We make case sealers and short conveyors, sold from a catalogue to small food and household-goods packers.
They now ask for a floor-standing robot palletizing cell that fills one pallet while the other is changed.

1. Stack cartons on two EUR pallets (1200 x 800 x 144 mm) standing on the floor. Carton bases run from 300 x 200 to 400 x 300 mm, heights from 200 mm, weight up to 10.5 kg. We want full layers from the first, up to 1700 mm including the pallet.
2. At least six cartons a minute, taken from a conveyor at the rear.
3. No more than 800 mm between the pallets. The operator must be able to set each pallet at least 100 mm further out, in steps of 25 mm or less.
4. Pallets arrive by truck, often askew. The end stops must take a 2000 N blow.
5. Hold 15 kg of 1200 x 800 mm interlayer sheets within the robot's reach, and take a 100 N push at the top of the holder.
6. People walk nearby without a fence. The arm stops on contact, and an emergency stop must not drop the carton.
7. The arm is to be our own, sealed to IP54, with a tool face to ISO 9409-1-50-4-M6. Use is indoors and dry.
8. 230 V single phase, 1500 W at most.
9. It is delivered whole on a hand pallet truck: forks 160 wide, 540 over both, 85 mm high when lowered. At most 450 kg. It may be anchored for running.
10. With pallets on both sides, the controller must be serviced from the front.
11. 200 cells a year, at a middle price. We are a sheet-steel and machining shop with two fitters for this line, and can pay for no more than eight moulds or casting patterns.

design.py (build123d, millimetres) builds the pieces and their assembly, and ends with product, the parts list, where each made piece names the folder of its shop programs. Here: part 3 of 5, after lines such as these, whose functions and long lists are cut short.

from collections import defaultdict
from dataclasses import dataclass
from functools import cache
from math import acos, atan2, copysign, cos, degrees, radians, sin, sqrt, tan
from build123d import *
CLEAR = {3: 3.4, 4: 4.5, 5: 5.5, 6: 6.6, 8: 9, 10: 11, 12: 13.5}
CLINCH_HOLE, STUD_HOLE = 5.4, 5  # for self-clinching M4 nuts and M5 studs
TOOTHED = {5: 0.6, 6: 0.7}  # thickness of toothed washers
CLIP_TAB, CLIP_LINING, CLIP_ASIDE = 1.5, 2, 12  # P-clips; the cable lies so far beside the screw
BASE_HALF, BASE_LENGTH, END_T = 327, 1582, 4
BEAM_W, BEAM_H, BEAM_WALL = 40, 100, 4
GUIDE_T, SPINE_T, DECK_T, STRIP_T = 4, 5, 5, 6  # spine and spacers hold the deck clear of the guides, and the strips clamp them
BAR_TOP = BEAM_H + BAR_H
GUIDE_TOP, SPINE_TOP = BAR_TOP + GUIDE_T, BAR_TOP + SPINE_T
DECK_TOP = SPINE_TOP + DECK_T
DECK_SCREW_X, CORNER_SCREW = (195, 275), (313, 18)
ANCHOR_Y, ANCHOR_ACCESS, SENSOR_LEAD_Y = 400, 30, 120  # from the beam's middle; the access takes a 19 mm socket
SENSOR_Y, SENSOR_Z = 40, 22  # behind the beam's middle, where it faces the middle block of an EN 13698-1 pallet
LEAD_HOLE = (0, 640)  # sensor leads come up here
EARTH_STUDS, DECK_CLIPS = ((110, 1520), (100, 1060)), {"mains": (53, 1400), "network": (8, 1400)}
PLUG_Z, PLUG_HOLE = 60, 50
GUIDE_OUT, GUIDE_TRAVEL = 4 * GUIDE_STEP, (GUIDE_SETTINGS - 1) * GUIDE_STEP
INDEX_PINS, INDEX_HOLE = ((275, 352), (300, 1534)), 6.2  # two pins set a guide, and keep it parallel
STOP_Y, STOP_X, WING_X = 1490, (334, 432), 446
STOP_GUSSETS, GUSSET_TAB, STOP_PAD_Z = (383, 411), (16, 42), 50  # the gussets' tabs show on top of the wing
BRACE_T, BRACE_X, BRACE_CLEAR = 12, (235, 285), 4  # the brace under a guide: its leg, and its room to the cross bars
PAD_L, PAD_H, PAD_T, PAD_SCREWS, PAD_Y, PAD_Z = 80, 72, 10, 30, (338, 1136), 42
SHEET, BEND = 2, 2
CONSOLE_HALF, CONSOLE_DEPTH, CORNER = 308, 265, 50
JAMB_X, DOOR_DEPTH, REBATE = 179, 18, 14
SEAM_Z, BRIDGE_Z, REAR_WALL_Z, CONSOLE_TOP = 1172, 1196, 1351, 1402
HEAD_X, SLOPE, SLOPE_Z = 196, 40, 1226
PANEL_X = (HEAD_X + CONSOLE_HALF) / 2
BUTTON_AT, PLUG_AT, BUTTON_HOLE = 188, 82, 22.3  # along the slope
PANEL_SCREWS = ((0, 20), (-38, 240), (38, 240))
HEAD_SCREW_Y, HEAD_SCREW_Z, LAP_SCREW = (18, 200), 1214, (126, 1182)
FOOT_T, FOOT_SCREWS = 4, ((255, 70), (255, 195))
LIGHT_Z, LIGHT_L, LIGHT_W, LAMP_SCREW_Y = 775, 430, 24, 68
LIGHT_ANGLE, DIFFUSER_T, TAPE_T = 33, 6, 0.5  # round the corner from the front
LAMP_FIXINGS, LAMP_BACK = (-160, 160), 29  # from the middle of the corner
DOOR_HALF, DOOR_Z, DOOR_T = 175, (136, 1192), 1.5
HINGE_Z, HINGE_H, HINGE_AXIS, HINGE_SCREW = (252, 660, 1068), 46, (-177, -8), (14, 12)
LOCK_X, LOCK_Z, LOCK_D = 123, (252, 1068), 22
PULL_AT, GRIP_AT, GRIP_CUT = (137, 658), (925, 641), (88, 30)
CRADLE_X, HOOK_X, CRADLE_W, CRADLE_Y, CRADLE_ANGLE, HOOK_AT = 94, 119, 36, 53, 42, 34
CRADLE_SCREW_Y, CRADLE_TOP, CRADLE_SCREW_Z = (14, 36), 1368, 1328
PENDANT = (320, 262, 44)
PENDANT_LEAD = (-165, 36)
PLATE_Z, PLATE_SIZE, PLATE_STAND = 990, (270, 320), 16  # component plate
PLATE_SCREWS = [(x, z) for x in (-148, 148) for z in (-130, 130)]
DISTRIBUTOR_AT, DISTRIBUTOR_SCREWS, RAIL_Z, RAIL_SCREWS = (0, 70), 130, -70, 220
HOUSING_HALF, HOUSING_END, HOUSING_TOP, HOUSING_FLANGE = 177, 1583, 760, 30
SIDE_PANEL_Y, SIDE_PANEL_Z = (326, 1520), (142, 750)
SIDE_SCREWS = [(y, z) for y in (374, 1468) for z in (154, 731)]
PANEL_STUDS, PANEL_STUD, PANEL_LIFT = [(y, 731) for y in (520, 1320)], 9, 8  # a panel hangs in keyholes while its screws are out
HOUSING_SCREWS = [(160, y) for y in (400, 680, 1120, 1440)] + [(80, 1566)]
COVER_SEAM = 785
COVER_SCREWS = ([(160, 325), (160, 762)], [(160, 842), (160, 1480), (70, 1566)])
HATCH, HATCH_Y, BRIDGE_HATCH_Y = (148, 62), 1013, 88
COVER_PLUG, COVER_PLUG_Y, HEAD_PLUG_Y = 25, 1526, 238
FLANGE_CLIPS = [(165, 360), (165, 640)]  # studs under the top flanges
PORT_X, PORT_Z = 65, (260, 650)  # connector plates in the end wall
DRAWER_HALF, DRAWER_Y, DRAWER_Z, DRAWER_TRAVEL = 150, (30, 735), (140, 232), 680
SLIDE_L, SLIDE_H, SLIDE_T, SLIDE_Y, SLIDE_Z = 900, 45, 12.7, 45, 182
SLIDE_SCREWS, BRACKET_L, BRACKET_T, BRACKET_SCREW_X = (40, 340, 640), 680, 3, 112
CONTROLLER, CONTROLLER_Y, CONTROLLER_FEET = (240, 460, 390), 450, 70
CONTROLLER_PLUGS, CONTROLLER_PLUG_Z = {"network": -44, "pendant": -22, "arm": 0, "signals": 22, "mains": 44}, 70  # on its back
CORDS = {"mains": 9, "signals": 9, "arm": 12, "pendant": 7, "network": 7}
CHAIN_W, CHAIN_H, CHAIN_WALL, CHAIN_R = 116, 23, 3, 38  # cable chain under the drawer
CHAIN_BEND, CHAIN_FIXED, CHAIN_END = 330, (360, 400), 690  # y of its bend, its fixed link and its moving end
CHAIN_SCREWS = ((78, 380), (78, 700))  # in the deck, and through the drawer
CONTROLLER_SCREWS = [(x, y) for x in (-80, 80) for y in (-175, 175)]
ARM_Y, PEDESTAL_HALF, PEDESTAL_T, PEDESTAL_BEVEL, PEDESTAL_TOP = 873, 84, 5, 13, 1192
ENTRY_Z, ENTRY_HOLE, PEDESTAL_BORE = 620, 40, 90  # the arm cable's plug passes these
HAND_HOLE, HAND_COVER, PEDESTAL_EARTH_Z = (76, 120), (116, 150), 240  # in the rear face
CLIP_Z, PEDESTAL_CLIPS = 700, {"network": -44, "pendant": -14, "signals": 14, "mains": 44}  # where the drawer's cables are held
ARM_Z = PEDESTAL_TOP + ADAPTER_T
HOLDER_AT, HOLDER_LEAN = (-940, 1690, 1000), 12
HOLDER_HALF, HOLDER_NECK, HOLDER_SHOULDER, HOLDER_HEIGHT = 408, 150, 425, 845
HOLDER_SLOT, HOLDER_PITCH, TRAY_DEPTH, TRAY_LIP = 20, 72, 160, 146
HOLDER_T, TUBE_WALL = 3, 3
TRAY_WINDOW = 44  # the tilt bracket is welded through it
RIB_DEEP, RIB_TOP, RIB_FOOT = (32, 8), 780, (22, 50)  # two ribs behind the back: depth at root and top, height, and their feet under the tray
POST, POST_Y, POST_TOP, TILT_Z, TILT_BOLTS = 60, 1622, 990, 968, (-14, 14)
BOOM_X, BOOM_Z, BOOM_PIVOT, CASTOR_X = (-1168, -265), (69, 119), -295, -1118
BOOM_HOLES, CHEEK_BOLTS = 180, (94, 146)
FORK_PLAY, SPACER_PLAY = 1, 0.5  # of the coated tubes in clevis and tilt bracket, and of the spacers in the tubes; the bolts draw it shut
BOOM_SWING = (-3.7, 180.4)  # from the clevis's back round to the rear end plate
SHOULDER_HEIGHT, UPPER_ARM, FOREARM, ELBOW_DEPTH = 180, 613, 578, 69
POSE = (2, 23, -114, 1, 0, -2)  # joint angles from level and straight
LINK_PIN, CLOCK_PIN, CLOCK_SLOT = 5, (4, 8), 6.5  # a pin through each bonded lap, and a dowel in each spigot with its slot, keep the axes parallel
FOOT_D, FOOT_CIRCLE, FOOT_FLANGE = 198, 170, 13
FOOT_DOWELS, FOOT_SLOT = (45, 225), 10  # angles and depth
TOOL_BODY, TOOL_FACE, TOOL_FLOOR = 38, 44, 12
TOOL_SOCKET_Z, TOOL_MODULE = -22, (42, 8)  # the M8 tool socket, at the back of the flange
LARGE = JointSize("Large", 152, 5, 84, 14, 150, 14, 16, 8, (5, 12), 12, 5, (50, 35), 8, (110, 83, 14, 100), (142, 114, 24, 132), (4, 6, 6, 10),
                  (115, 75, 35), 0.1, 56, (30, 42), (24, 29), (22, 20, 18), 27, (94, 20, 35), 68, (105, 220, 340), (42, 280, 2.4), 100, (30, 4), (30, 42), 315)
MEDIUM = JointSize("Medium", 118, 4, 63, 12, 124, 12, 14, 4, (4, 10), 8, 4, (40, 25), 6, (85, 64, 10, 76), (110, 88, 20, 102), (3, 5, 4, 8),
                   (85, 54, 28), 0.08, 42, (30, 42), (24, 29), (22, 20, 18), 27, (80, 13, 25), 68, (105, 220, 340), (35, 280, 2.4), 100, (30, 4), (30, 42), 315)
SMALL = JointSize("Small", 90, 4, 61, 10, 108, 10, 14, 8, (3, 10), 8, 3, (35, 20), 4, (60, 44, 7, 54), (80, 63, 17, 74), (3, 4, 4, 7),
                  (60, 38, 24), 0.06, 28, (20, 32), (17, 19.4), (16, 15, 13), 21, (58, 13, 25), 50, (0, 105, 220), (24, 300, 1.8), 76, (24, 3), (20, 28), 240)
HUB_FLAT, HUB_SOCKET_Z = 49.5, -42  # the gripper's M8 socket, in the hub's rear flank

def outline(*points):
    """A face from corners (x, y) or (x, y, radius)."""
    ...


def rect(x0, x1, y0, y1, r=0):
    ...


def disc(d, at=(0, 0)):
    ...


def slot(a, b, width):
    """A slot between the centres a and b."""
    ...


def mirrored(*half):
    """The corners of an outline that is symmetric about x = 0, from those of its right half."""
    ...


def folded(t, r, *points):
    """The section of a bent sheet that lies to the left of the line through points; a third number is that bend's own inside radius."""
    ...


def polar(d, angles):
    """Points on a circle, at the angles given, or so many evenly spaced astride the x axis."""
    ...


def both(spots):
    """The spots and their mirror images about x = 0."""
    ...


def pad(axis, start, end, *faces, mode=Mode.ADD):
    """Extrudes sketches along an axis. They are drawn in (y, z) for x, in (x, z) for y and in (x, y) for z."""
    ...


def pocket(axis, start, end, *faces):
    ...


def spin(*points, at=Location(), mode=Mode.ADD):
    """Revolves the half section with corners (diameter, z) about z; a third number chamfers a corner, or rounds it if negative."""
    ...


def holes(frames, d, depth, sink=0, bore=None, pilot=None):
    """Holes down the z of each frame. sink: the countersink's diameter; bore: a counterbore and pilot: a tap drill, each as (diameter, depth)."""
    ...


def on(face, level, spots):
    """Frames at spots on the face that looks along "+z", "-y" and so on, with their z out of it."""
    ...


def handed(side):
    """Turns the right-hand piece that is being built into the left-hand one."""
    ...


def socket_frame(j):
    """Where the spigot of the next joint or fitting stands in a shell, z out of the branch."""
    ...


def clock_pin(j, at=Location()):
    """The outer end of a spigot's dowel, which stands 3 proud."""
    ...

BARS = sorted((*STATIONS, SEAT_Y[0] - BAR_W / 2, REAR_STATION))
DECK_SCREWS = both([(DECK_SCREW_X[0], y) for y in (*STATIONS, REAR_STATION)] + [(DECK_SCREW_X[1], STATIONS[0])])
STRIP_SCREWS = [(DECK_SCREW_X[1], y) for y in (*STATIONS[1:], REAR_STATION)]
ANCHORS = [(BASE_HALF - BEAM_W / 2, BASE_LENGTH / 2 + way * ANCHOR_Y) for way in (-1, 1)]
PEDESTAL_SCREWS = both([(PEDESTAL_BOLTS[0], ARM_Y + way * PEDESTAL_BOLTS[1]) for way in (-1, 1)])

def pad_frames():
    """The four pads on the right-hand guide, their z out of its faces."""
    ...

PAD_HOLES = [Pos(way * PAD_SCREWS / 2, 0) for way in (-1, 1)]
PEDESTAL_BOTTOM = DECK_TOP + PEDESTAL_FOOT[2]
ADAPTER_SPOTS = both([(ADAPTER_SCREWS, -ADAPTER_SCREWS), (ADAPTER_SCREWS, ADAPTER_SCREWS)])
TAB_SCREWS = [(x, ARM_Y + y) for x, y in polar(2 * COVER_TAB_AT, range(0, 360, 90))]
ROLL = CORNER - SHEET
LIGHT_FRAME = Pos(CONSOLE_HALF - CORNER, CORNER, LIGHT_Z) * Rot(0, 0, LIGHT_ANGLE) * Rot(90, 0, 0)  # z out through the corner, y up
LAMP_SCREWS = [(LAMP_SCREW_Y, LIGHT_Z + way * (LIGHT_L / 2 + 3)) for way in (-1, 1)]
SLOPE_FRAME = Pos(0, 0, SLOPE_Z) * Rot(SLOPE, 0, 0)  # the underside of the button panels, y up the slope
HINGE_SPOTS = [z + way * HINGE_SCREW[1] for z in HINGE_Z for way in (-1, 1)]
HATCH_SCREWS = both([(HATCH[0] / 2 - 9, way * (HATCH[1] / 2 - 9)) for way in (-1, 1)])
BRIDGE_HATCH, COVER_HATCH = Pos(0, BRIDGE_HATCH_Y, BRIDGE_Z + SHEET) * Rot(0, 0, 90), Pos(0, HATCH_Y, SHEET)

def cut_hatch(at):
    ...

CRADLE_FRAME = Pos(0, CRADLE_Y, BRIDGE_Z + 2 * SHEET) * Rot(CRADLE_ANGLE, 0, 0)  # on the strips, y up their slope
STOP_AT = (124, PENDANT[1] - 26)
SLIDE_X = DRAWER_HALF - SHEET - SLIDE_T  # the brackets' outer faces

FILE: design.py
@cache
def make_drawer():
    (y0, y1), (z0, z1), half = DRAWER_Y, DRAWER_Z, DRAWER_HALF
    with BuildPart() as drawer:
        pad("y", y0 + 5, y1, folded(SHEET, BEND, (half, z0), (half, z1), (-half, z1), (-half, z0)))
        pad("x", 5 - half, half - 5, folded(SHEET, BEND, (y0 + 10, z1), (y0, z1), (y0, z0)))
        pocket("y", y0, y0 + SHEET, rect(-60, 60, z0 - 20, z0 + 32, 12))
        pocket("z", z1 - SHEET, z1, rect(-70, 70, CONTROLLER_Y - 110, CONTROLLER_Y + 110, 12))
        pocket("z", z1 - SHEET, z1, *[disc(CLEAR[5], p) for p in both([(x, y) for x in (70, 100) for y in (110, 170, 210)])])  # for other makes of controller
        pocket("z", z1 - SHEET, z1, rect(-CHAIN_W / 2, CHAIN_W / 2, CHAIN_END + 8, y1 + 20, 10))  # the cables go down to the chain here
        holes(on("+z", z1, [(x, CONTROLLER_Y + y) for x, y in CONTROLLER_SCREWS] + both(CHAIN_SCREWS[1:])), CLEAR[5], SHEET)
        for face, level in (("+x", half), ("-x", -half)):
            holes(on(face, level, [(SLIDE_Y + y, SLIDE_Z) for y in SLIDE_SCREWS]), CLEAR[4], SHEET)
    return drawer.part


CHAIN_TOP = DRAWER_Z[1] - SHEET
CHAIN_HIGH, CHAIN_LOW = CHAIN_TOP - CHAIN_H / 2, CHAIN_TOP - CHAIN_H / 2 - 2 * CHAIN_R  # the middles of its two runs


@cache
def make_chain(fixed):
    """The cable chain's fixed link, or all its other links, which are drawn as one duct that goes with the drawer"""
    half, (x, y) = CHAIN_W / 2, CHAIN_SCREWS[not fixed]

    def side_view(high):
        top, bottom, nose = CHAIN_HIGH - high / 2, CHAIN_LOW + high / 2, CHAIN_BEND - CHAIN_R + high / 2
        if fixed:
            return rect(*CHAIN_FIXED, bottom - high, bottom)
        return folded(high, CHAIN_R - high / 2, (CHAIN_FIXED[0] - 0.5, bottom), (nose, bottom), (nose, top), (CHAIN_END, top))

    with BuildPart() as chain:
        pad("x", -half, half, side_view(CHAIN_H))
        if fixed:
            pad("z", DECK_TOP, DECK_TOP + CHAIN_WALL, rect(-x - 10, x + 10, *CHAIN_FIXED, 6))
            holes(on("+z", DECK_TOP + CHAIN_WALL, both([(x, y)])), CLEAR[5], CHAIN_WALL)
        else:
            pad("z", CHAIN_TOP - 8, CHAIN_TOP, *[rect(way * (half - 1), way * (x + 10), CHAIN_END - 30, y + 10) for way in (-1, 1)])
            holes(on("+z", CHAIN_TOP, both([(x, y)])), 5, 8)
        pocket("x", CHAIN_WALL - half, half - CHAIN_WALL, side_view(CHAIN_H - 2 * CHAIN_WALL))
    return chain.part


@cache
def make_controller():
    (w, d, h), z0 = CONTROLLER, CONTROLLER_FEET
    with BuildPart() as box:
        pad("z", z0, z0 + h, rect(-w / 2, w / 2, -d / 2, d / 2, 3))
        for y in {y for _, y in CONTROLLER_SCREWS}:
            pad("y", y - 15, y + 15, folded(5, 3, (-95, z0 + 4), (-110, 0), (110, 0), (95, z0 + 4)))
        holes(on("-z", 0, CONTROLLER_SCREWS), 5, 5)
        pocket("x", w / 2 - 1, w / 2, rect(25 - d / 2, d / 2 - 15, z0 + 20, z0 + h - 20) - rect(27 - d / 2, d / 2 - 17, z0 + 22, z0 + h - 22))
        pad("x", w / 2, w / 2 + 4, disc(26, (65 - d / 2, z0 + h / 2)))
        pad("y", d / 2, d / 2 + 12, *[disc(18, (x, z0 + CONTROLLER_PLUG_Z)) for x in CONTROLLER_PLUGS.values()])
        pad("y", -d / 2 - 1.5, -d / 2, rect(-90, 60, z0 + 25, z0 + 135, 3))
        pad("y", -d / 2 - 3.5, -d / 2, *[disc(7, (x, z0 + z)) for x in (-80, -15, 50) for z in (35, 125)])  # the cover's screws
        pad("x", w / 2, w / 2 + 2, *[disc(9, (y, z0 + h - 90)) for y in (-80, 100)])  # the studs on its door
        pocket("y", -d / 2, 1 - d / 2, rect(w / 2 - 24, w / 2 - 22, z0, z0 + h))  # the seam of the door's frame
    return box.part


@cache
def make_controller_vent():
    with BuildPart() as vent:
        pad("z", 0, 8, rect(-80, 80, -90, 90, 4))
        pocket("z", 2, 8, *[rect(-66, 66, y - 4, y + 4) for y in range(-72, 73, 16)])
    return vent.part


@cache
def make_controller_handle():
    with BuildPart() as handle:
        pad("x", -9, 9, folded(14, 10, (70, 0), (70, 50), (-70, 50), (-70, 0)))
    return handle.part


# ================================================================ rear housing
PORT_SCREWS = both([(21, -60), (21, 60)])


@cache
def make_housing_side(side):
    x, z0, z1, flange = HOUSING_HALF, DECK_TOP, HOUSING_TOP, HOUSING_FLANGE
    straight, across, turn = HOUSING_END - CORNER - 6, x - CORNER - 6, SHEET + BEND
    with BuildPart() as wall:
        pad("z", z0 + turn + 2, z1 - turn - 2, folded(SHEET, BEND, (x, CONSOLE_DEPTH), (x, HOUSING_END, ROLL), (0.5, HOUSING_END)))
        pad("z", z0, z1, folded(SHEET, BEND, (x, straight + 3), (x, HOUSING_END, ROLL), (across + 3, HOUSING_END)))
        pad("y", CONSOLE_DEPTH, straight, folded(SHEET, BEND, (x - flange, z0), (x, z0), (x, z1), (x - flange, z1)))
        pad("x", 0.5, across, folded(SHEET, BEND, (HOUSING_END - flange, z0), (HOUSING_END, z0), (HOUSING_END, z1), (HOUSING_END - flange, z1)))
        # behind the panels and plates
        pocket("x", x - SHEET, x, rect(SIDE_PANEL_Y[0] + 25, SIDE_PANEL_Y[1] - 25, SIDE_PANEL_Z[0] + 32, SIDE_PANEL_Z[1] - 38, 20))
        pocket("y", HOUSING_END - SHEET, HOUSING_END, *[rect(PORT_X - 19, PORT_X + 19, z - 50, z + 50, 5) for z in PORT_Z])
        holes(on("+x", x, SIDE_SCREWS) + on("+z", z1, COVER_SCREWS[0] + COVER_SCREWS[1]), CLINCH_HOLE, SHEET)
        holes(on("+z", z1, FLANGE_CLIPS), STUD_HOLE, SHEET)
        pocket("x", x - SHEET, x, *[slot((y, z + 0.25), (y, z + PANEL_LIFT), 5.5) + disc(10, (y, z + PANEL_LIFT)) for y, z in PANEL_STUDS])
        holes(on("+y", HOUSING_END, [(PORT_X + u, z + v) for z in PORT_Z for u, v in PORT_SCREWS]), CLINCH_HOLE, SHEET)
        holes(on("-z", z0, HOUSING_SCREWS), CLEAR[5], SHEET)
        handed(side)
    return wall.part


@cache
def make_side_panel(side):
    (y, z), (long, wide) = GRIP_AT, GRIP_CUT
    with BuildPart() as panel:
        pad("x", HOUSING_HALF, HOUSING_HALF + SHEET, rect(*SIDE_PANEL_Y, *SIDE_PANEL_Z, 4) - rect(y - long / 2, y + long / 2, z - wide / 2, z + wide / 2, 1))
        holes(on("+x", HOUSING_HALF + SHEET, SIDE_SCREWS), CLEAR[4], SHEET)
        holes(on("+x", HOUSING_HALF + SHEET, PANEL_STUDS), PANEL_STUD, SHEET)  # the studs lie flush under the coat
        handed(side)
    return panel.part


@cache
def make_panel_stud():
    with BuildPart() as stud:
        spin((0, -SHEET), (PANEL_STUD, -SHEET), (PANEL_STUD, 0), (5, 0), (5, SHEET + 0.5), (8.5, SHEET + 0.5, 0.4), (8.5, SHEET + 2.5, 0.6), (0, SHEET + 2.5))
    return stud.part


@cache
def make_top_cover(rear):
    x, gap = HOUSING_HALF + 3, PEDESTAL_HALF + 3
    with BuildPart() as cover:
        if rear:
            pad("z", 0, SHEET, outline(*mirrored((gap, ARM_Y + gap, 6), (gap, COVER_SEAM + 0.5), (x, COVER_SEAM + 0.5), (x, HOUSING_END + 3, CORNER + 3))))
            cut_hatch(COVER_HATCH)
            holes(on("+z", SHEET, [(0, COVER_PLUG_Y)]), COVER_PLUG, SHEET)
        else:
            pad("z", 0, SHEET, rect(-x, x, CONSOLE_DEPTH + 0.5, COVER_SEAM - 0.5))
        holes(on("+z", SHEET, both(COVER_SCREWS[rear]) + [p for p in TAB_SCREWS if (p[1] > COVER_SEAM) == rear]), CLEAR[4], SHEET)
    return cover.part


@cache
def make_hatch():
    with BuildPart() as hatch:
        pad("z", 0, SHEET, rect(-HATCH[0] / 2, HATCH[0] / 2, -HATCH[1] / 2, HATCH[1] / 2, 8))
        holes(on("+z", SHEET, HATCH_SCREWS), CLEAR[4], SHEET)
    return hatch.part


INLET_AT, INLET_EARTH_AT = -18, 38


@cache
def make_port_plate(port=None):
    with BuildPart() as plate:
        pad("z", 0, SHEET, rect(-30, 30, -70, 70, 6))
        holes(on("+z", SHEET, PORT_SCREWS), CLEAR[4], SHEET)
        if port == "mains":
            pocket("z", 0, SHEET, rect(-14, 14, INLET_AT - 24, INLET_AT + 24, 1), disc(STUD_HOLE, (0, INLET_EARTH_AT)))
        elif port == "network":
            pocket("z", 0, SHEET, disc(BUTTON_HOLE))
    return plate.part


@cache
def make_inlet():
    """IEC 60320 C14 inlet with switch and fuse."""
    with BuildPart() as inlet:
        pad("z", 0, 3, rect(-16, 16, -27, 27, 2))
        pad("z", -28, 0, rect(-13.9, 13.9, -23.9, 23.9, 2))
        pad("y", -6, 6, outline(*mirrored((14.4, -SHEET), (13.9, -SHEET - 5))))
        pocket("z", -14, 3, rect(-12.4, 12.4, -22, 8, 3))
        pad("z", 3, 6, rect(-9, 9, 12, 23, 1))
    return inlet.part


@cache
def make_network_port():
    with BuildPart() as port:
        spin((0, -24), (22, -24), (22, 0), (28, 0), (28, 8, 1), (0, 8))
        pocket("z", -8, 8, rect(-6, 6, -4, 4))
    return port.part


# ================================================================ interlayer holder
HOLDER_FRAME = Pos(*HOLDER_AT) * Rot(-HOLDER_LEAN, 0, 0)  # on the back plate's face, at the tray's underside


def tilt_spot(y):
    """A point at the height of the tilt bolts, so far behind the post's middle, as the holder sees it."""
    return (HOLDER_FRAME.inverse() * Pos(HOLDER_AT[0], POST_Y + y, TILT_Z)).position


def slanted_slots(field):
    """The slots at 45 degrees whose centre lines lie in a field."""
    lines = [Edge.make_line((-600, k * HOLDER_PITCH + 575), (600, k * HOLDER_PITCH - 625)) for k in range(-8, 18)]
    runs = [run for line in lines for run in (field.intersect(line) or ShapeList()).edges()]
    return [slot(run @ 0, run @ 1, HOLDER_SLOT) for run in runs if run.length > 40]

@cache
def make_holder_back():
    def edge(less, low):
        return [(HOLDER_HALF - less, low), (HOLDER_HALF - less, HOLDER_SHOULDER - less, 110 - less), (HOLDER_NECK - less, HOLDER_SHOULDER - less, 90 + less),
                (HOLDER_NECK - less, HOLDER_HEIGHT - less, 100 - less)]

    with BuildPart() as back:
        pad("y", 0, HOLDER_T, outline(*mirrored(*edge(0, 2 * HOLDER_T))))
        field = [(48, 60), *edge(27, 60), (48, HOLDER_HEIGHT - 27)]
        field[-2] = (HOLDER_NECK - 27, HOLDER_HEIGHT - 27, 70)
        pocket("y", 0, HOLDER_T, *slanted_slots(outline(*field)), *slanted_slots(outline(*[(-p[0], *p[1:]) for p in field])), disc(24, (-50, HOLDER_HEIGHT - 26)))
        pocket("y", 0, HOLDER_T, *[disc(6, p) for p in both([(105, HOLDER_HEIGHT - 28)])])
    return back.part


@cache
def make_holder_tray():
    half, deep, t, turn = HOLDER_HALF, TRAY_DEPTH, HOLDER_T, 2 * HOLDER_T + 1
    with BuildPart() as tray:
        pad("x", -half, half - turn, folded(t, t, (-deep, TRAY_LIP), (-deep, 0), (0, 0), (0, 36)))
        pad("y", turn - deep, -turn, folded(t, t, (half - 20, 0), (half, 0), (half, TRAY_LIP)))
        lip = outline((-half, 0), (half, 0), (half, TRAY_LIP), (150, TRAY_LIP, 70), (105, 32, 30), (-105, 32, 30), (-150, TRAY_LIP, 70), (-half, TRAY_LIP, 105))
        pocket("y", -deep, t - deep, rect(-half - 1, half, 20, TRAY_LIP + 1) - lip)
        pocket("z", 0, t, *[slot((x - 45, -35), (x + 45, 35 - deep), HOLDER_SLOT) for x in (-330, -258, -186, -114, 114, 186, 258, 330)])
        pocket("z", 0, t, *[disc(20, p) for p in ((-372, 32 - deep), (54, 24 - deep), (-54, -24), (372, -32))])
        pocket("z", 0, t, Pos(0, tilt_spot(0).Y) * rect(-TRAY_WINDOW / 2, TRAY_WINDOW / 2, -TRAY_WINDOW / 2, TRAY_WINDOW / 2, 8))
    return tray.part


@cache
def make_tilt_bracket():
    """Its two bolts fix the tray's lean, and its cheeks reach back to carry the ribs."""
    middle, *bolts = map(tilt_spot, (0, *TILT_BOLTS))
    x, low = (POST + FORK_PLAY) / 2 + HOLDER_T, middle.Z - 20
    with BuildPart() as bracket:
        pad("y", middle.Y - 35, HOLDER_T, folded(HOLDER_T, HOLDER_T, (x, low), (x, 0), (-x, 0), (-x, low)))
        pocket("x", -x, x, *[disc(CLEAR[10], (at.Y, at.Z)) for at in bolts])
    return bracket.part


@cache
def make_holder_rib():
    """Stands behind the back's unslotted middle, and reaches under the tray to lap a cheek of the tilt bracket."""
    (root, top), (long, low), t = RIB_DEEP, RIB_FOOT, HOLDER_T
    with BuildPart() as rib:
        pad("x", -t / 2, t / 2, outline((t, RIB_TOP), (t, -2 * t), (-long, -2 * t, 3), (-long, -low, 3), (t + root, -low, 25), (t + root, 60), (t + top, RIB_TOP, 5)))
    return rib.part


@cache
def make_post_tube():
    half, t = POST / 2, TUBE_WALL
    with BuildPart() as post:
        pad("z", BOOM_Z[1], POST_TOP, rect(-half, half, -half, half, 2 * t) - rect(t - half, half - t, t - half, half - t, t))
        pocket("x", -half, half, *[disc(CLEAR[10], (y, TILT_Z)) for y in TILT_BOLTS])
        pocket("y", -half, half, disc(CLEAR[10], (0, CHEEK_BOLTS[1])))
    return post.part


@cache
def make_boom():
    half, (z0, z1), t = POST / 2, BOOM_Z, TUBE_WALL
    with BuildPart() as boom:
        pad("x", *BOOM_X, rect(-half, half, z0, z1, 2 * t) - rect(t - half, half - t, z0 + t, z1 - t, t))
        pocket("z", z0, z1, rect(BOOM_PIVOT, BOOM_X[1] + 1, -half - 1, half + 1) - disc(POST, (BOOM_PIVOT, 0)))  # round about its pivot
        pocket("y", -half, half, *[disc(CLEAR[10], (HOLDER_AT[0] + k * BOOM_HOLES, CHEEK_BOLTS[0])) for k in range(3)])
        pocket("z", z0, z1, disc(CLEAR[10], (BOOM_PIVOT, 0)), disc(CLEAR[10], (CASTOR_X, 0)))
    return boom.part


@cache
def make_cheek():
    with BuildPart() as cheek:
        pad("y", 0, HOLDER_T, rect(-40, 40, BOOM_Z[0] + 2, BOOM_Z[1] + 50, 6))
        pocket("y", 0, HOLDER_T, *[disc(CLEAR[10], (0, z)) for z in CHEEK_BOLTS])
    return cheek.part


@cache
def make_clevis():
    back, z0, z1, end = BASE_LENGTH + END_T, BOOM_Z[0], BOOM_Z[1] + FORK_PLAY, POST_Y + POST / 2
    with BuildPart() as clevis:
        pad("x", -30, 30, folded(4, 4, (end, z1 + 4), (back, z1 + 4), (back, z0 - 4), (end, z0 - 4)))
        pocket("z", z0 - 4, z1 + 4, disc(CLEAR[10], (0, POST_Y)))
    return clevis.part


@cache
def make_castor(wheel):
    with BuildPart() as castor:
        if wheel:
            pad("x", -10, 10, disc(50, (18, 25)) - disc(8.1, (18, 25)))
        else:
            for x in (-13, 10.5):
                pad("x", x, x + 2.5, outline((-20, 58), (20, 58), (30, 16, 9), (10, 16, 9)))
            pad("x", -13, 13, disc(8, (18, 25)))
            pad("z", 56, BOOM_Z[0], disc(44))
            pad("z", BOOM_Z[0], BOOM_Z[1] + 14, disc(10))
    return castor.part


# ================================================================ where everything goes, and in what order
places, bodies, joins, joints, couples, drives, stops, cables = defaultdict(list), defaultdict(list, platform=[]), [], [], [], [], [], []
SCREW_NAMES = {"ISO4762": "Cap screw", "ISO7380": "Button screw", "ISO10642": "Sunk screw", "ISO4026": "Set screw"}
UP, DOWN, LEFT, RIGHT, FRONT, REAR = (0, 0, 1), (0, 0, -1), (-1, 0, 0), (1, 0, 0), (0, -1, 0), (0, 1, 0)
HAND = {1: "right", -1: "left"}


def put(piece, at=Location(), body="platform"):
    places[piece].append(at)
    bodies[body].append(copy := f"{piece}-{len(places[piece])}")
    return copy


def point(frame, x=0, y=0, z=0):
    return [round(v, 3) for v in (frame * Pos(x, y, z)).position]


def way(frame, x=0, y=0, z=1):
    return [round(v, 6) for v in ((frame * Pos(x, y, z)).position - frame.position).normalized()]


def step(copies, side=None, travel=0):
    copies = [copies] if isinstance(copies, str) else list(copies)
    return {"put": copies, "from": list(side), "travel": travel} if side else {"put": copies}


def group(name, steps, side=None, travel=0):
    return [{"group": name, "steps": steps}, step("@" + name, side, travel)]


def fit(piece, frames, travel, body="platform"):
    """Puts copies that come in down the z of their frames, and gives their steps."""
    sides = defaultdict(list)
    for frame in frames:
        sides[tuple(way(frame))].append(put(piece, frame, body))
    return [step(copies, side, travel) for side, copies in sides.items()]


def screw(standard, d, length, frames, body="platform", travel=2):
    return fit(f"{SCREW_NAMES[standard]} M{d}x{length}", frames, length + travel, body)


def within(frame, frames):
    return [frame * f for f in frames]


def join(how, first, *others):
    joins.extend([first, other, how] for other in others)


WORLD, FLIP = Location(), Rot(180, 0, 0)


def clinch(sheet, seats, grip=2 * SHEET):
    """Presses M4 nuts into a sheet's far face, which lies so far under the heads of their screws."""
    # nuts and studs go in before the coat, with their threads masked; they are listed at assembly
    steps = fit("Clinch nut M4", [seat * Pos(0, 0, -grip) * FLIP for seat in seats], 5)
    join("press", sheet, *[nut for some in steps for nut in some["put"]])
    return [step(sheet), *steps]


def stud(sheet, faces):
    """Presses M5 studs through a sheet; they stand out of the faces given."""
    studs = [put("Clinch stud M5x12", face * Pos(0, 0, -SHEET)) for face in faces]
    join("press", sheet, *studs)
    return [step(studs, way(faces[0], z=-1), 14)]


def bonded(standard, d, length, faces):
    """Screws on toothed washers, which lock them and carry the earth through the paint."""
    return fit(f"Toothed washer M{d}", faces, 10) + screw(standard, d, length, [face * Pos(0, 0, TOOTHED[d]) for face in faces])


def earth_lug(face):
    """A lug on a masked spot, with the toothed washer under it."""
    return fit("Toothed washer M5", [face], 10) + fit("Earth lug", [face * Pos(0, 0, TOOTHED[5])], 10) + screw("ISO7380", 5, 6, [face * Pos(0, 0, TOOTHED[5] + 1)])


def clip(cord, face):
    return fit(f"Cable clip {CORDS[cord]}", [face], 12)


def hatch(at):
    """The seats of a hatch's screws."""
    return [at * Pos(*p, SHEET) for p in HATCH_SCREWS]


def lay_base():
    middle = BASE_LENGTH / 2
    channel = put("Centre channel")
    beam_frames = [Pos(side * (BASE_HALF - BEAM_W / 2), middle) * Rot(0, 0, 90 - 90 * side) for side in (1, -1)]
    beams = [put("Side beam", frame) for frame in beam_frames]
    bars = [put("Cross bar", Pos(0, y, BEAM_H)) for y in BARS]
    seat, spine = put("Pedestal seat", Pos(0, 0, BEAM_H)), put("Spine", Pos(0, 0, BAR_TOP))
    ends, clevis = [put("End plate", Pos(0, y)) for y in (-END_T, BASE_LENGTH)], put("Boom clevis", Pos(BOOM_PIVOT, 0))
    for piece in bars + ends:  # fillet welds
        join("weld", piece, channel, *beams)
    join("weld", seat, channel)
    join("weld", spine, *bars, seat)
    join("weld", clevis, ends[1])
    steps = [step([channel, *beams]), step(seat, UP, 40), step(bars, UP, 40), step(ends[0], FRONT, 20), step(ends[1], REAR, 20), step(spine, UP, 20), step(clevis, REAR, 20)]
    steps += fit("Pallet sensor", [f * on("+x", BEAM_W / 2, [(side * SENSOR_Y, SENSOR_Z)])[0] for f, side in zip(beam_frames, HAND)], 30)
    steps += fit("Beam grommet", on("+z", BEAM_H, both([(BASE_HALF - BEAM_W / 2, middle - SENSOR_LEAD_Y)])), 10)
    steps += fit("Channel plug", on("-y", -END_T, [(0, PLUG_Z)]) + on("+y", BASE_LENGTH + END_T, [(0, PLUG_Z)]), 15)
    for k, end in enumerate(ends):
        join("snap", f"Channel plug-{k + 1}", end)
    for side, hand in HAND.items():
        body, shift = f"{hand} guide", Pos(side * GUIDE_OUT, 0)
        guide = put(f"Pallet guide {hand}", shift, body)
        frames = [shift * Plane((side * f.origin.X, f.origin.Y, f.origin.Z), x_dir=(side * f.x_dir.X, f.x_dir.Y, 0), z_dir=(side * f.z_dir.X, f.z_dir.Y, 0)).location
                  for f in map(Plane, pad_frames())]
        gussets = [put("Stop gusset", Plane((side * (x + GUIDE_OUT), STOP_Y + GUIDE_T, BAR_TOP), x_dir=REAR, z_dir=RIGHT).location, body) for x in STOP_GUSSETS]
        brace = put("Stop brace", shift * (Pos(0, 0, BAR_TOP - BRACE_T) if side > 0 else Pos(0, 0, BAR_TOP) * Rot(0, 180, 0)), body)
        join("weld", guide, *gussets, brace)  # the brace all round
        join("weld", brace, gussets[0])
        steps += group(body, [step(guide), step(gussets, DOWN, 20), step(brace, DOWN, 120)], UP, 140) + fit("Pallet pad", frames, 10, body)
        steps += screw("ISO10642", 6, 14, [f * at * Pos(0, 0, PAD_T - 0.5) for f in frames for at in PAD_HOLES], body)  # with thread lock
        # to set a guide: slacken its strip's four screws, lift its two pins, slide it, drop the pins in and tighten
        joints.append({"name": body, "type": "slide", "on": "platform", "moves": body, "at": [side * DECK_SCREW_X[1], middle, GUIDE_TOP], "axis": [side, 0, 0],
                       "range": [-GUIDE_OUT, GUIDE_TRAVEL - GUIDE_OUT], "holds_by": [f"Deck strip {hand}-1", guide]})
    steps += fit("Deck spacer", on("+z", BAR_TOP, DECK_SCREWS), 10)
    steps += [step([put("Deck", Pos(0, 0, SPINE_TOP)), *[put(f"Deck strip {hand}", Pos(0, 0, GUIDE_TOP)) for hand in HAND.values()]], UP, 20)]
    steps += screw("ISO10642", 6, 25, on("+z", DECK_TOP, DECK_SCREWS + both(STRIP_SCREWS))) + bonded("ISO7380", 5, 6, on("+z", DECK_TOP, both([CORNER_SCREW])))
    for k, (side, hand) in enumerate(HAND.items()):
        stops.append({"joint": f"{hand} guide", "at": -GUIDE_OUT, "between": [f"Pallet guide {hand}-1", spine]})
        stops.append({"joint": f"{hand} guide", "at": GUIDE_TRAVEL - GUIDE_OUT, "between": [f"Pallet guide {hand}-1", f"Deck spacer-{k + 1}"]})
        plugs = [put("Anchor plug", Pos(side * x, y, DECK_TOP)) for x, y in ANCHORS]
        join("press", f"Deck strip {hand}-1", *plugs)
        steps.append(step(plugs, UP, 10))
        for end, (x, y) in zip(("front", "rear"), INDEX_PINS):
            body = f"{hand} {end} pin"
            steps += fit("Index pin", [Pos(side * x, y, DECK_TOP)], 20, body)
            joints.append({"name": body, "type": "slide", "on": "platform", "moves": body, "at": [side * x, y, DECK_TOP], "axis": list(UP), "range": [0, 20], "loose": True})
    for at in EARTH_STUDS:
        steps += earth_lug(Pos(*at, DECK_TOP) * Rot(0, 0, -90))
    for cord, at in DECK_CLIPS.items():
        steps += clip(cord, Pos(*at, DECK_TOP)) + screw("ISO7380", 5, 6, [Pos(*at, DECK_TOP + CLIP_TAB)])
    return steps + fit("Deck grommet", [Pos(*LEAD_HOLE, DECK_TOP)], 15)


def lay_pedestal():
    axis = Pos(0, ARM_Y)
    foot, top = put("Pedestal foot", axis * Pos(0, 0, DECK_TOP)), put("Pedestal top", axis * Pos(0, 0, PEDESTAL_TOP))
    halves = [put("Pedestal half", axis), put("Pedestal rear half", axis * Rot(0, 0, 180))]
    tab_frames = [axis * Rot(0, 0, a) * Pos(PEDESTAL_HALF, 0, HOUSING_TOP) for a in range(0, 360, 90)]
    tabs = [put("Cover tab", frame) for frame in tab_frames]
    join("weld", halves[1], *tabs[:3])
    join("weld", halves[0], tabs[3])
    gussets = [put("Gusset", axis * Rot(0, 0, a) * Pos(PEDESTAL_HALF, y, PEDESTAL_BOTTOM) * Rot(90, 0, 0)) for a in (0, 180) for y in (-50, 50)]
    join("weld", halves[0], halves[1], foot, top, gussets[0], gussets[3])
    join("weld", halves[1], foot, top, gussets[1], gussets[2])
    join("weld", foot, *gussets)
    steps = group("pedestal", [step(foot), step(halves[0], UP, 20), step(halves[1], REAR, 30), step(top, UP, 30), step(gussets[:2], RIGHT, 60), step(gussets[2:], LEFT, 60),
                               *[step(tab, way(frame, 1, 0, 0), 10) for tab, frame in zip(tabs, tab_frames)]], UP, 40)
    steps += screw("ISO4762", 12, 50, on("+z", PEDESTAL_BOTTOM, PEDESTAL_SCREWS)) + fit("Entry grommet", on("-y", ARM_Y - PEDESTAL_HALF, [(0, ENTRY_Z)]), 12)
    steps += earth_lug(on("+y", ARM_Y + PEDESTAL_HALF, [(0, PEDESTAL_EARTH_Z)])[0])
    for cord, x in PEDESTAL_CLIPS.items():
        face = on("-y", ARM_Y - PEDESTAL_HALF, [(x, CLIP_Z)])[0] * Rot(0, 0, 180 * (x < 0))
        steps += clip(cord, face) + screw("ISO7380", 5, 8, [face * Pos(0, 0, CLIP_TAB)])
    adapter = put("Adapter plate", axis * Pos(0, 0, PEDESTAL_TOP))
    steps += [step(adapter, UP, 20), *screw("ISO10642", 10, 30, within(axis, on("+z", ARM_Z - 0.3, ADAPTER_SPOTS)))]
    dowels = [put("Foot dowel", axis * Pos(x, y, ARM_Z - 12)) for x, y in polar(FOOT_CIRCLE, FOOT_DOWELS)]
    join("press", adapter, *dowels)
    return steps + [step(dowels, UP, 20)]


def lay_drawer():
    steps, body, slides = [], "drawer", {}
    for side, hand in HAND.items():
        frame = Pos(0, SLIDE_Y) if side > 0 else Pos(0, SLIDE_Y + BRACKET_L) * Rot(0, 0, 180)
        rail = Pos(side * SLIDE_X, SLIDE_Y, SLIDE_Z) * Rot(0, 90 - 90 * side, 0)
        slides[side] = put("Slide outer member", rail), put("Slide inner member", rail, body)
        steps += group(f"{hand} slide", [step(put("Slide bracket", frame)), step(slides[side], (side, 0, 0), 20),
                                         *screw("ISO7380", 4, 6, on("-x" if side > 0 else "+x", side * (SLIDE_X - BRACKET_T), [(SLIDE_Y + y, SLIDE_Z) for y in SLIDE_SCREWS]))], UP, 20)
    steps += screw("ISO7380", 5, 8, on("+z", DECK_TOP + BRACKET_T, both([(BRACKET_SCREW_X, SLIDE_Y + y) for y in SLIDE_SCREWS])))
    steps += [step([put("Chain fixed link"), put("Cable chain", WORLD, body)], UP, 20), *screw("ISO7380", 5, 8, on("+z", DECK_TOP + CHAIN_WALL, both(CHAIN_SCREWS[:1])))]
    box, (w, d, h) = Pos(0, CONTROLLER_Y, DRAWER_Z[1]), CONTROLLER
    unit = [put("Controller", box, body), put("Controller vent", box * on("-y", -d / 2, [(-25, CONTROLLER_FEET + h - 105)])[0], body),
            put("Controller handle", box * Pos(0, 0, CONTROLLER_FEET + h) * Rot(0, 0, 90), body)]
    steps += group("drawer", [step(put("Drawer", WORLD, body)), step(unit, UP, 20), *screw("ISO7380", 5, 6, within(box, on("-z", -SHEET, CONTROLLER_SCREWS)), body)], UP, 100)
    for face, level in (("+x", DRAWER_HALF), ("-x", -DRAWER_HALF)):
        steps += screw("ISO7380", 4, 6, on(face, level, [(SLIDE_Y + y, SLIDE_Z) for y in SLIDE_SCREWS]), body)
    steps += screw("ISO7380", 5, 8, on("+z", DRAWER_Z[1], both(CHAIN_SCREWS[1:])), body)
    joints.append({"name": "drawer", "type": "slide", "on": "platform", "moves": body, "at": [0, CONTROLLER_Y, SLIDE_Z], "axis": list(FRONT), "range": [0, DRAWER_TRAVEL],
                   "after": {"upper lock": 90, "lower lock": 90, "door": 120}, "holds_by": list(slides[1][::-1])})  # by the slides' own detents, in and out
    stops.extend({"joint": "drawer", "at": at, "between": list(slides[1][::-1])} for at in (0, DRAWER_TRAVEL))
    return steps


def lay_console():
    weldment, columns = [], {}
    lap_seats = {side: on("+x" if side > 0 else "-x", side * CONSOLE_HALF, [LAP_SCREW]) for side in HAND}
    cradle_seats = on("+z", BRIDGE_Z + 2 * SHEET, both([(CRADLE_X, y) for y in CRADLE_SCREW_Y]))
    for side, hand in HAND.items():
        column = columns[side] = put(f"Column {hand}")
        foot = put("Column foot", Pos(0, 0, DECK_TOP) if side > 0 else Pos(0, 0, DECK_TOP + FOOT_T) * Rot(0, 180, 0))
        lap = put("Lap strip", Pos(side * (CONSOLE_HALF - SHEET), *LAP_SCREW) * Rot(0, 0, 90 - 90 * side))
        join("weld", column, foot, lap)
        weldment.append([step(column), step(foot, DOWN, 20), *group(f"{hand} lap strip", clinch(lap, lap_seats[side]), (-side, 0, 0), 20)])
    wall, bridge = put("Console rear wall"), put("Bridge")
    join("weld", wall, *columns.values(), bridge)
    join("weld", bridge, *columns.values())
    inner = [step(wall)]
    for (side, hand), steps in zip(HAND.items(), weldment):
        inner += group(f"{hand} column", steps, (side, 0, 0), 40)
    inner += group("bridge", clinch(bridge, cradle_seats + hatch(BRIDGE_HATCH)), UP, 200)

    plate = Pos(0, CONSOLE_DEPTH - SHEET, PLATE_Z)
    face = plate * Pos(0, -PLATE_STAND - SHEET) * Rot(90, 0, 0)
    box_spots, rail_spots = both([(DISTRIBUTOR_SCREWS / 2, DISTRIBUTOR_AT[1])]), both([(RAIL_SCREWS / 2, RAIL_Z)])
    wall_seats = within(plate, on("+y", SHEET, PLATE_SCREWS))
    fitted = clinch(put("Component plate", plate), wall_seats + within(face, on("+z", SHEET, box_spots + rail_spots)))
    fitted += fit("Distributor", [face * Pos(*DISTRIBUTOR_AT)], 10) + fit("Mounting rail", [face * Pos(0, RAIL_Z)], 10)
    fitted += screw("ISO4762", 4, 16, within(face, on("+z", 8, box_spots)))
    fitted += screw("ISO7380", 4, 8, within(face, on("+z", 1, rail_spots))) + fit("Terminal block", [face * Pos(0, RAIL_Z)], 10)
    join("snap", "Terminal block-1", "Mounting rail-1")
    inner += group("component plate", fitted, FRONT, 280) + screw("ISO7380", 4, 8, wall_seats) + lay_door()
    steps = group("console", inner, FRONT, 760) + bonded("ISO4762", 6, 10, on("+z", DECK_TOP + FOOT_T, both(FOOT_SCREWS)))
    steps += fit("Cable hatch", [BRIDGE_HATCH], 10) + screw("ISO7380", 4, 8, hatch(BRIDGE_HATCH))

    for side, hand in HAND.items():
        turn = WORLD if side > 0 else Pos(0, 0, 2 * LIGHT_Z) * Rot(0, 180, 0)
        light = turn * LIGHT_FRAME
        lamp, diffuser = put("Light strip", light * Pos(0, 0, LAMP_BACK)), put("Diffuser", light * Pos(0, 0, CORNER - DIFFUSER_T))
        tape = put("Diffuser tape", light * Pos(0, 0, CORNER - DIFFUSER_T - TAPE_T))
        join("glue", tape, lamp, diffuser)
        outer, inward = ("+x", "-x")[::side]
        lamp_seats, head_seats = on(outer, side * CONSOLE_HALF, LAMP_SCREWS), on(inward, side * (HEAD_X - SHEET), [(y, HEAD_SCREW_Z) for y in HEAD_SCREW_Y])
        steps += group(f"{hand} lamp", [*clinch(put("Lamp bracket", turn * Pos(0, 0, LIGHT_Z)), lamp_seats), *[step(piece, way(light), 10) for piece in (lamp, tape, diffuser)],
                                        *screw("ISO7380", 4, 8, within(light, on("-z", LAMP_BACK - SHEET, [(0, y) for y in LAMP_FIXINGS])))], way(light, z=-1), 60)
        steps += screw("ISO7380", 4, 8, lamp_seats)
        slope = SLOPE_FRAME * Pos(side * PANEL_X, 0)
        head, seat, top = put(f"Column head {hand}"), put("Panel seat", slope), slope * Pos(0, 0, SHEET)
        join("weld", head, seat)
        steps += group(f"{hand} head", [*clinch(head, head_seats), step(seat, way(slope), 20)], UP, 60)
        steps += screw("ISO7380", 4, 8, lap_seats[side] + head_seats)
        button, blank = top * Pos(0, BUTTON_AT), top * Pos(0, PLUG_AT)
        steps += group(f"{hand} panel", [step(put(f"Button panel {hand}")), step([put("Button body", button), put("Button cap", button * Pos(0, 0, 8))], way(top), 40),
                                         *fit("Blank bezel", [blank], 5), *fit("Blank plug", [blank], 15),
                                         *fit("Panel nut", [f * Pos(0, 0, -SHEET) * FLIP for f in (button, blank)], 40)], way(top), 60)
        steps += screw("ISO7380", 4, 6, [top * Pos(*p) for p in PANEL_SCREWS]) + fit("Cover plug", [Pos(side * PANEL_X, HEAD_PLUG_Y, CONSOLE_TOP)], 10)
        strip, hook = put("Cradle strip", Pos(side * CRADLE_X, 0)), put("Cradle hook", CRADLE_FRAME * Pos(side * HOOK_X, HOOK_AT))
        join("weld", strip, hook)  # stitch welds along the lap
        rear_seat = on("+y", CONSOLE_DEPTH, [(side * CRADLE_X, CRADLE_SCREW_Z)])
        steps += group(f"{hand} cradle", [*clinch(strip, rear_seat), step(hook, way(CRADLE_FRAME), 10)], UP, 60) + screw("ISO7380", 4, 8, rear_seat)
    return steps + screw("ISO7380", 4, 8, cradle_seats) + fit("Bridge grommet", [Pos(*PENDANT_LEAD, BRIDGE_Z + SHEET)], 10)


PENDANT_FRAME = CRADLE_FRAME * Pos(0, HOOK_AT + SHEET, SHEET)


def lay_pendant():
    button = PENDANT_FRAME * Pos(*STOP_AT, PENDANT[2])
    unit = [put("Teach pendant", PENDANT_FRAME), put("Emergency stop collar", button), put("Emergency stop button", button)]
    join("rests", unit[0], "Cradle hook-1", "Cradle hook-2")
    tip = {"at": point(PENDANT_FRAME, z=PENDANT[2] - 9), "axis": list(RIGHT), "angle": 1.6}  # its top is raised until the studs are out of the hooks
    return [{**step(unit, way(PENDANT_FRAME, 0, 1, 0), 280), "turn": tip}]


def lay_door():
    door = put("Door", WORLD, "door")
    inner, cams = [step(door)], []
    for z in HINGE_Z:
        at = Pos(*HINGE_AXIS, z)
        inner.append(step([put("Hinge frame leaf", at), put("Hinge door leaf", at, "door")], FRONT, 15))
    inner += screw("ISO7380", 5, 8, on("+y", DOOR_T, [(HINGE_AXIS[0] + HINGE_SCREW[0], z) for z in HINGE_SPOTS]), "door")
    inner += fit("Door pull", [on("-y", 0, [PULL_AT])[0] * Rot(0, 0, 90)], 20, "door")
    join("snap", "Door pull-1", door)
    for name, z in zip(("upper lock", "lower lock"), LOCK_Z[::-1]):
        at, back = on("-y", 0, [(LOCK_X, z)])[0], -DOOR_DEPTH - SHEET
        inner += [step([put("Lock body", at, "door"), put("Lock insert", at, name)], FRONT, 30), *fit("Lock nut", [at * Pos(0, 0, -DOOR_T) * FLIP], 30, "door")]
        cam = put("Lock cam", at * Pos(0, 0, back), name)
        cams += [step(cam, REAR, 10), *screw("ISO7380", 5, 8, [at * Pos(0, 0, back - 3) * FLIP], name)]
        joints.append({"name": name, "type": "hinge", "on": "door", "moves": name, "at": point(at), "axis": list(FRONT), "holds_by": [cam, "Column right-1"]})
    joints.append({"name": "door", "type": "hinge", "on": "platform", "moves": "door", "at": [*HINGE_AXIS, HINGE_Z[1]], "axis": list(DOWN), "range": [0, 180],
                   "after": {"upper lock": 90, "lower lock": 90}})
    stops.extend([{"joint": "door", "at": 0, "between": [door, "Column right-1"]}, {"joint": "door", "at": 180, "between": ["Hinge door leaf-1", "Hinge frame leaf-1"]}])
    return group("door", inner, FRONT, 40) + screw("ISO7380", 5, 8, on("+y", SHEET, [(HINGE_AXIS[0] - HINGE_SCREW[0], z) for z in HINGE_SPOTS])) + cams


def cover_seats(side):
    return on("+z", HOUSING_TOP + SHEET, [(side * x, y) for x, y in COVER_SCREWS[0] + COVER_SCREWS[1]])


def panel_seats(side):
    return on("+x" if side > 0 else "-x", side * (HOUSING_HALF + SHEET), SIDE_SCREWS)


def lay_housing():
    steps, ports, seats = [], {}, []
    for side, hand in HAND.items():
        ports[side] = [f * Rot(0, 0, 180) for f in on("+y", HOUSING_END, [(side * PORT_X, z) for z in PORT_Z])]
        port_seats, wall = [f * Pos(*p, SHEET) for f in ports[side] for p in PORT_SCREWS], put(f"Housing side {hand}")
        under = [f * Rot(0, 0, 90 + 90 * side) for f in on("-z", HOUSING_TOP - SHEET, [(side * x, y) for x, y in FLANGE_CLIPS])]
        inner = clinch(wall, cover_seats(side) + panel_seats(side) + port_seats) + stud(wall, under)
        for face in under:
            inner += clip("signals" if side > 0 else "pendant", face) + fit("Nut M5", [face * Pos(0, 0, CLIP_TAB)], 12)
        steps += group(f"{hand} housing side", inner, (side, 0, 0), 60)
        seats += port_seats
    for side in HAND:  # the screws of the foot flange go in through the side's window
        for piece, z in (("Toothed washer M5", 0), ("Button screw M5x8", TOOTHED[5])):
            frames = on("+z", DECK_TOP + SHEET + z, [(side * x, y) for x, y in HOUSING_SCREWS[:-1]])
            steps.append({"put": [put(piece, frame) for frame in frames], "path": [[0, 0, 70], [side * 40, 0, 0]]})
    for piece, z in (("Toothed washer M5", 0), ("Button screw M5x8", TOOTHED[5])):  # the rear ones come down through the open top
        frames = on("+z", DECK_TOP + SHEET + z, both(HOUSING_SCREWS[-1:]))
        steps.append({"put": [put(piece, frame) for frame in frames], "path": [[0, 0, 70], [0, -80, 0], [0, 0, 600]]})

    mains, network = ports[1]
    plate, earth = put("Inlet plate", mains), mains * Pos(0, INLET_EARTH_AT) * FLIP  # the coat is masked round the earth stud
    inner = [step(plate), *stud(plate, [earth]), *fit("Toothed washer M5", [earth], 12), *fit("Earth lug", [earth * Pos(0, 0, TOOTHED[5]) * Rot(0, 0, 90)], 12)]
    inner += fit("Nut M5", [earth * Pos(0, 0, TOOTHED[5] + 1)], 12) + fit("Mains inlet", [mains * Pos(0, INLET_AT, SHEET)], 35)
    join("snap", "Mains inlet-1", plate)
    steps += group("inlet plate", inner, REAR, 40)
    steps += group("network plate", [step(put("Network plate", network)), *fit("Network port", [network * Pos(0, 0, SHEET)], 30), *fit("Panel nut", [network * FLIP], 30)], REAR, 40)
    return steps + fit("Blank plate", ports[-1], 10) + screw("ISO7380", 4, 8, seats)


def lay_covers():
    top = Pos(0, 0, HOUSING_TOP)
    steps = [step(put("Front cover", top), RIGHT, 380), {"group": "rear cover", "steps": clinch(put("Rear cover", top), hatch(top * COVER_HATCH))},
             {"put": ["@rear cover"], "path": [[0, 0, 5], [0, 200, 0]]}]
    steps += screw("ISO7380", 4, 8, cover_seats(1) + cover_seats(-1)) + fit("Cover plug", [top * Pos(0, COVER_PLUG_Y, SHEET)], 10)
    for seat in on("+z", HOUSING_TOP + SHEET, TAB_SCREWS):
        steps += screw("ISO7380", 4, 8, [seat])
    steps += fit("Cable hatch", [top * COVER_HATCH], 10) + screw("ISO7380", 4, 8, hatch(top * COVER_HATCH))
    for side, hand in HAND.items():
        panel, face = put(f"Side panel {hand}"), "+x" if side > 0 else "-x"
        studs = [put("Panel stud", frame * FLIP) for frame in on(face, side * HOUSING_HALF, PANEL_STUDS)]
        join("press", panel, *studs)
        steps += [{"group": f"{hand} side panel", "steps": [step(panel), step(studs, (side, 0, 0), 10)]}, {"put": [f"@{hand} side panel"], "path": [[0, 0, PANEL_LIFT], [side * 20, 0, 0]]}]
        steps += fit("Panel grip", on(face, side * (HOUSING_HALF + SHEET), [GRIP_AT]), 20)
        steps += screw("ISO7380", 4, 8, panel_seats(side))
        join("snap", f"Panel grip-{len(places['Panel grip'])}", panel)
    return steps


def bolt(frame, grip, body="platform"):
    """An M10 screw with its lock nut, through so much material. A spacer keeps it from crushing the tube."""
    return screw("ISO4762", 10, 80, [frame], body) + fit("Lock nut M10", [frame * Pos(0, 0, -grip) * FLIP], 25, body)


def lay_holder():
    x, line, inside, grip, body = HOLDER_AT[0], Pos(0, POST_Y), POST / 2 - TUBE_WALL, POST + 2 * HOLDER_T, "boom"
    castor, tilt_spots = line * Pos(CASTOR_X, 0), [(POST_Y + y, TILT_Z) for y in TILT_BOLTS]
    low, high = on("+y", POST_Y - inside, [(x, z) for z in CHEEK_BOLTS])
    tube = put("Boom", line, body)
    boom = [step(tube), step(put("Post spacer", low, body), LEFT, x - BOOM_X[0] + 15)]
    boom += [step(put("Boom spacer", line * Pos(at, 0, BOOM_Z[0] + TUBE_WALL), body), side, 65) for at, side in ((CASTOR_X, LEFT), (BOOM_PIVOT, RIGHT))]
    boom += [step([put("Castor fork", castor, body), put("Castor wheel", castor, "castor wheel")], DOWN, 80), *fit("Lock nut M10", [castor * Pos(0, 0, BOOM_Z[1])], 20, body)]
    # slackened, the clevis bolt lets the boom swing round behind the platform
    joints.append({"name": body, "type": "hinge", "on": "platform", "moves": body, "at": [BOOM_PIVOT, POST_Y, sum(BOOM_Z) / 2], "axis": list(DOWN), "range": list(BOOM_SWING),
                   "holds_by": ["Boom clevis-1", tube]})
    stops.extend({"joint": body, "at": at, "between": [tube, other]} for at, other in zip(BOOM_SWING, ("Boom clevis-1", "End plate-2")))
    joints.append({"name": "castor wheel", "type": "hinge", "on": body, "moves": "castor wheel", "at": point(castor, 0, 18, 25), "axis": list(RIGHT)})
    steps = group("boom", boom, REAR, 90) + bolt(line * Pos(BOOM_PIVOT, 0, BOOM_Z[1] + FORK_PLAY + 4), BOOM_Z[1] - BOOM_Z[0] + FORK_PLAY + 8)
    post = [step(put("Holder post", line * Pos(x, 0), body)), step(put("Post spacer", high, body), DOWN, 45), step([put("Post spacer", f, body) for f in on("+x", x - inside, tilt_spots)], UP, 40)]
    steps += group("post", post, UP, 20)
    steps += [step(put("Post cheek", line * Pos(x, -POST / 2 - HOLDER_T), body), FRONT, 10), step(put("Post cheek", line * Pos(x, POST / 2), body), REAR, 10)]
    for frame in on("+y", POST_Y + grip / 2, [(x, z) for z in CHEEK_BOLTS]):
        steps += bolt(frame, grip, body)
    tray, back, bracket = (put(piece, HOLDER_FRAME, body) for piece in ("Holder tray", "Holder back", "Tilt bracket"))
    ribs, behind = [put("Holder rib", HOLDER_FRAME * Pos(side * (POST + FORK_PLAY - HOLDER_T) / 2, 0), body) for side in HAND], way(HOLDER_FRAME, 0, 1, 0)
    join("weld", tray, back, bracket)  # stitch welds
    join("weld", back, *ribs)
    join("weld", bracket, *ribs)
    steps += group("holder", [step(tray), step(back, behind, 10), step(bracket, way(HOLDER_FRAME, z=-1), 10), step(ribs, behind, 40)], UP, 80)
    return steps + [some for frame in on("+x", x + (grip + FORK_PLAY) / 2, tilt_spots) for some in bolt(frame, grip + FORK_PLAY, body)]


# ---------------------------------------------------------------- the arm's frames: each joint's shell, and its output
AXES = ("base", "shoulder", "elbow", "wrist 1", "wrist 2", "wrist 3")
SIZES = (LARGE, LARGE, MEDIUM, SMALL, SMALL, SMALL)
LINKS = ("platform", "shoulder link", "upper arm", "forearm", "wrist 1 link", "wrist 2 link", "tool")
FOOT_FRAME = Pos(0, ARM_Y, ARM_Z)
OUT1 = FOOT_FRAME * Pos(0, 0, SHOULDER_HEIGHT - LARGE.centre)
SHELL1 = OUT1 * Rot(0, 0, POSE[0] - 90)
OUT2 = SHELL1 * socket_frame(LARGE)
SHELL2 = OUT2 * Rot(0, 0, POSE[1] - 90)

SHELL3 = SHELL2 * Pos(UPPER_ARM, 0, LARGE.centre - MEDIUM.centre) * Rot(0, 0, 180)
OUT3 = SHELL3 * Rot(0, 0, 180 + POSE[2])
SHELL4 = OUT3 * Pos(FOREARM, 0, SMALL.centre - ELBOW_DEPTH) * Rot(0, 180, 0)
OUT4 = SHELL4 * Rot(0, 0, -90 - POSE[3])
SHELL5 = OUT4 * socket_frame(SMALL).inverse()
OUT5 = SHELL5 * Rot(0, 0, POSE[4] - 90)
SHELL6 = OUT5 * socket_frame(SMALL).inverse()
OUT6 = SHELL6 * Rot(0, 0, 180 + POSE[5])
SHELLS, OUTS = (SHELL1, SHELL2, SHELL3, SHELL4, SHELL5, SHELL6), (OUT1, OUT2, OUT3, OUT4, OUT5, OUT6)
TOOL_FRAME = OUT6 * Pos(0, 0, -TOOL_FACE)
FLANGE_SOCKET = OUT6 * on("+y", SMALL.barrel / 2 - 0.5, [(0, TOOL_SOCKET_Z)])[0]
HUB_SOCKET = TOOL_FRAME * Plane((0, HUB_FLAT, HUB_SOCKET_Z), x_dir=UP, z_dir=REAR).location
RATIO = 101  # a set of 100:1 with its circular spline as the output
RATINGS = {LARGE: (178, 330, 120), MEDIUM: (87, 150, 180), SMALL: (31, 56, 180)}  # rated and peak N m, degrees a second
FOLD = 160  # the elbow's limit each way from straight
LOOMS = (8, 8, 6, 6, 6, 3)  # across the bundle of leads that each joint passes on


def sides(n):
    """The bodies of a joint's shell and of its output. Base and shoulder ride on the link that they move."""
    return (LINKS[n + 1], LINKS[n]) if n < 2 else (LINKS[n], LINKS[n + 1])


def dowel(j, frame, spigot, body):
    pin = put("Spigot dowel", clock_pin(j, frame) * Pos(0, 0, -CLOCK_PIN[1]), body)
    join("press", spigot, pin)
    return [step(pin, way(frame, 1, 0, 0), 10)]


def lap_pin(frame, length, body, *pieces):
    """Goes in while the glue is wet, with the link's ends on a parallel fixture."""
    pin = put(f"Link pin {LINK_PIN}x{length}", frame * Pos(0, 0, -length - 0.2), body)
    join("press", pin, *pieces)
    return [step(pin, way(frame), length + 2)]
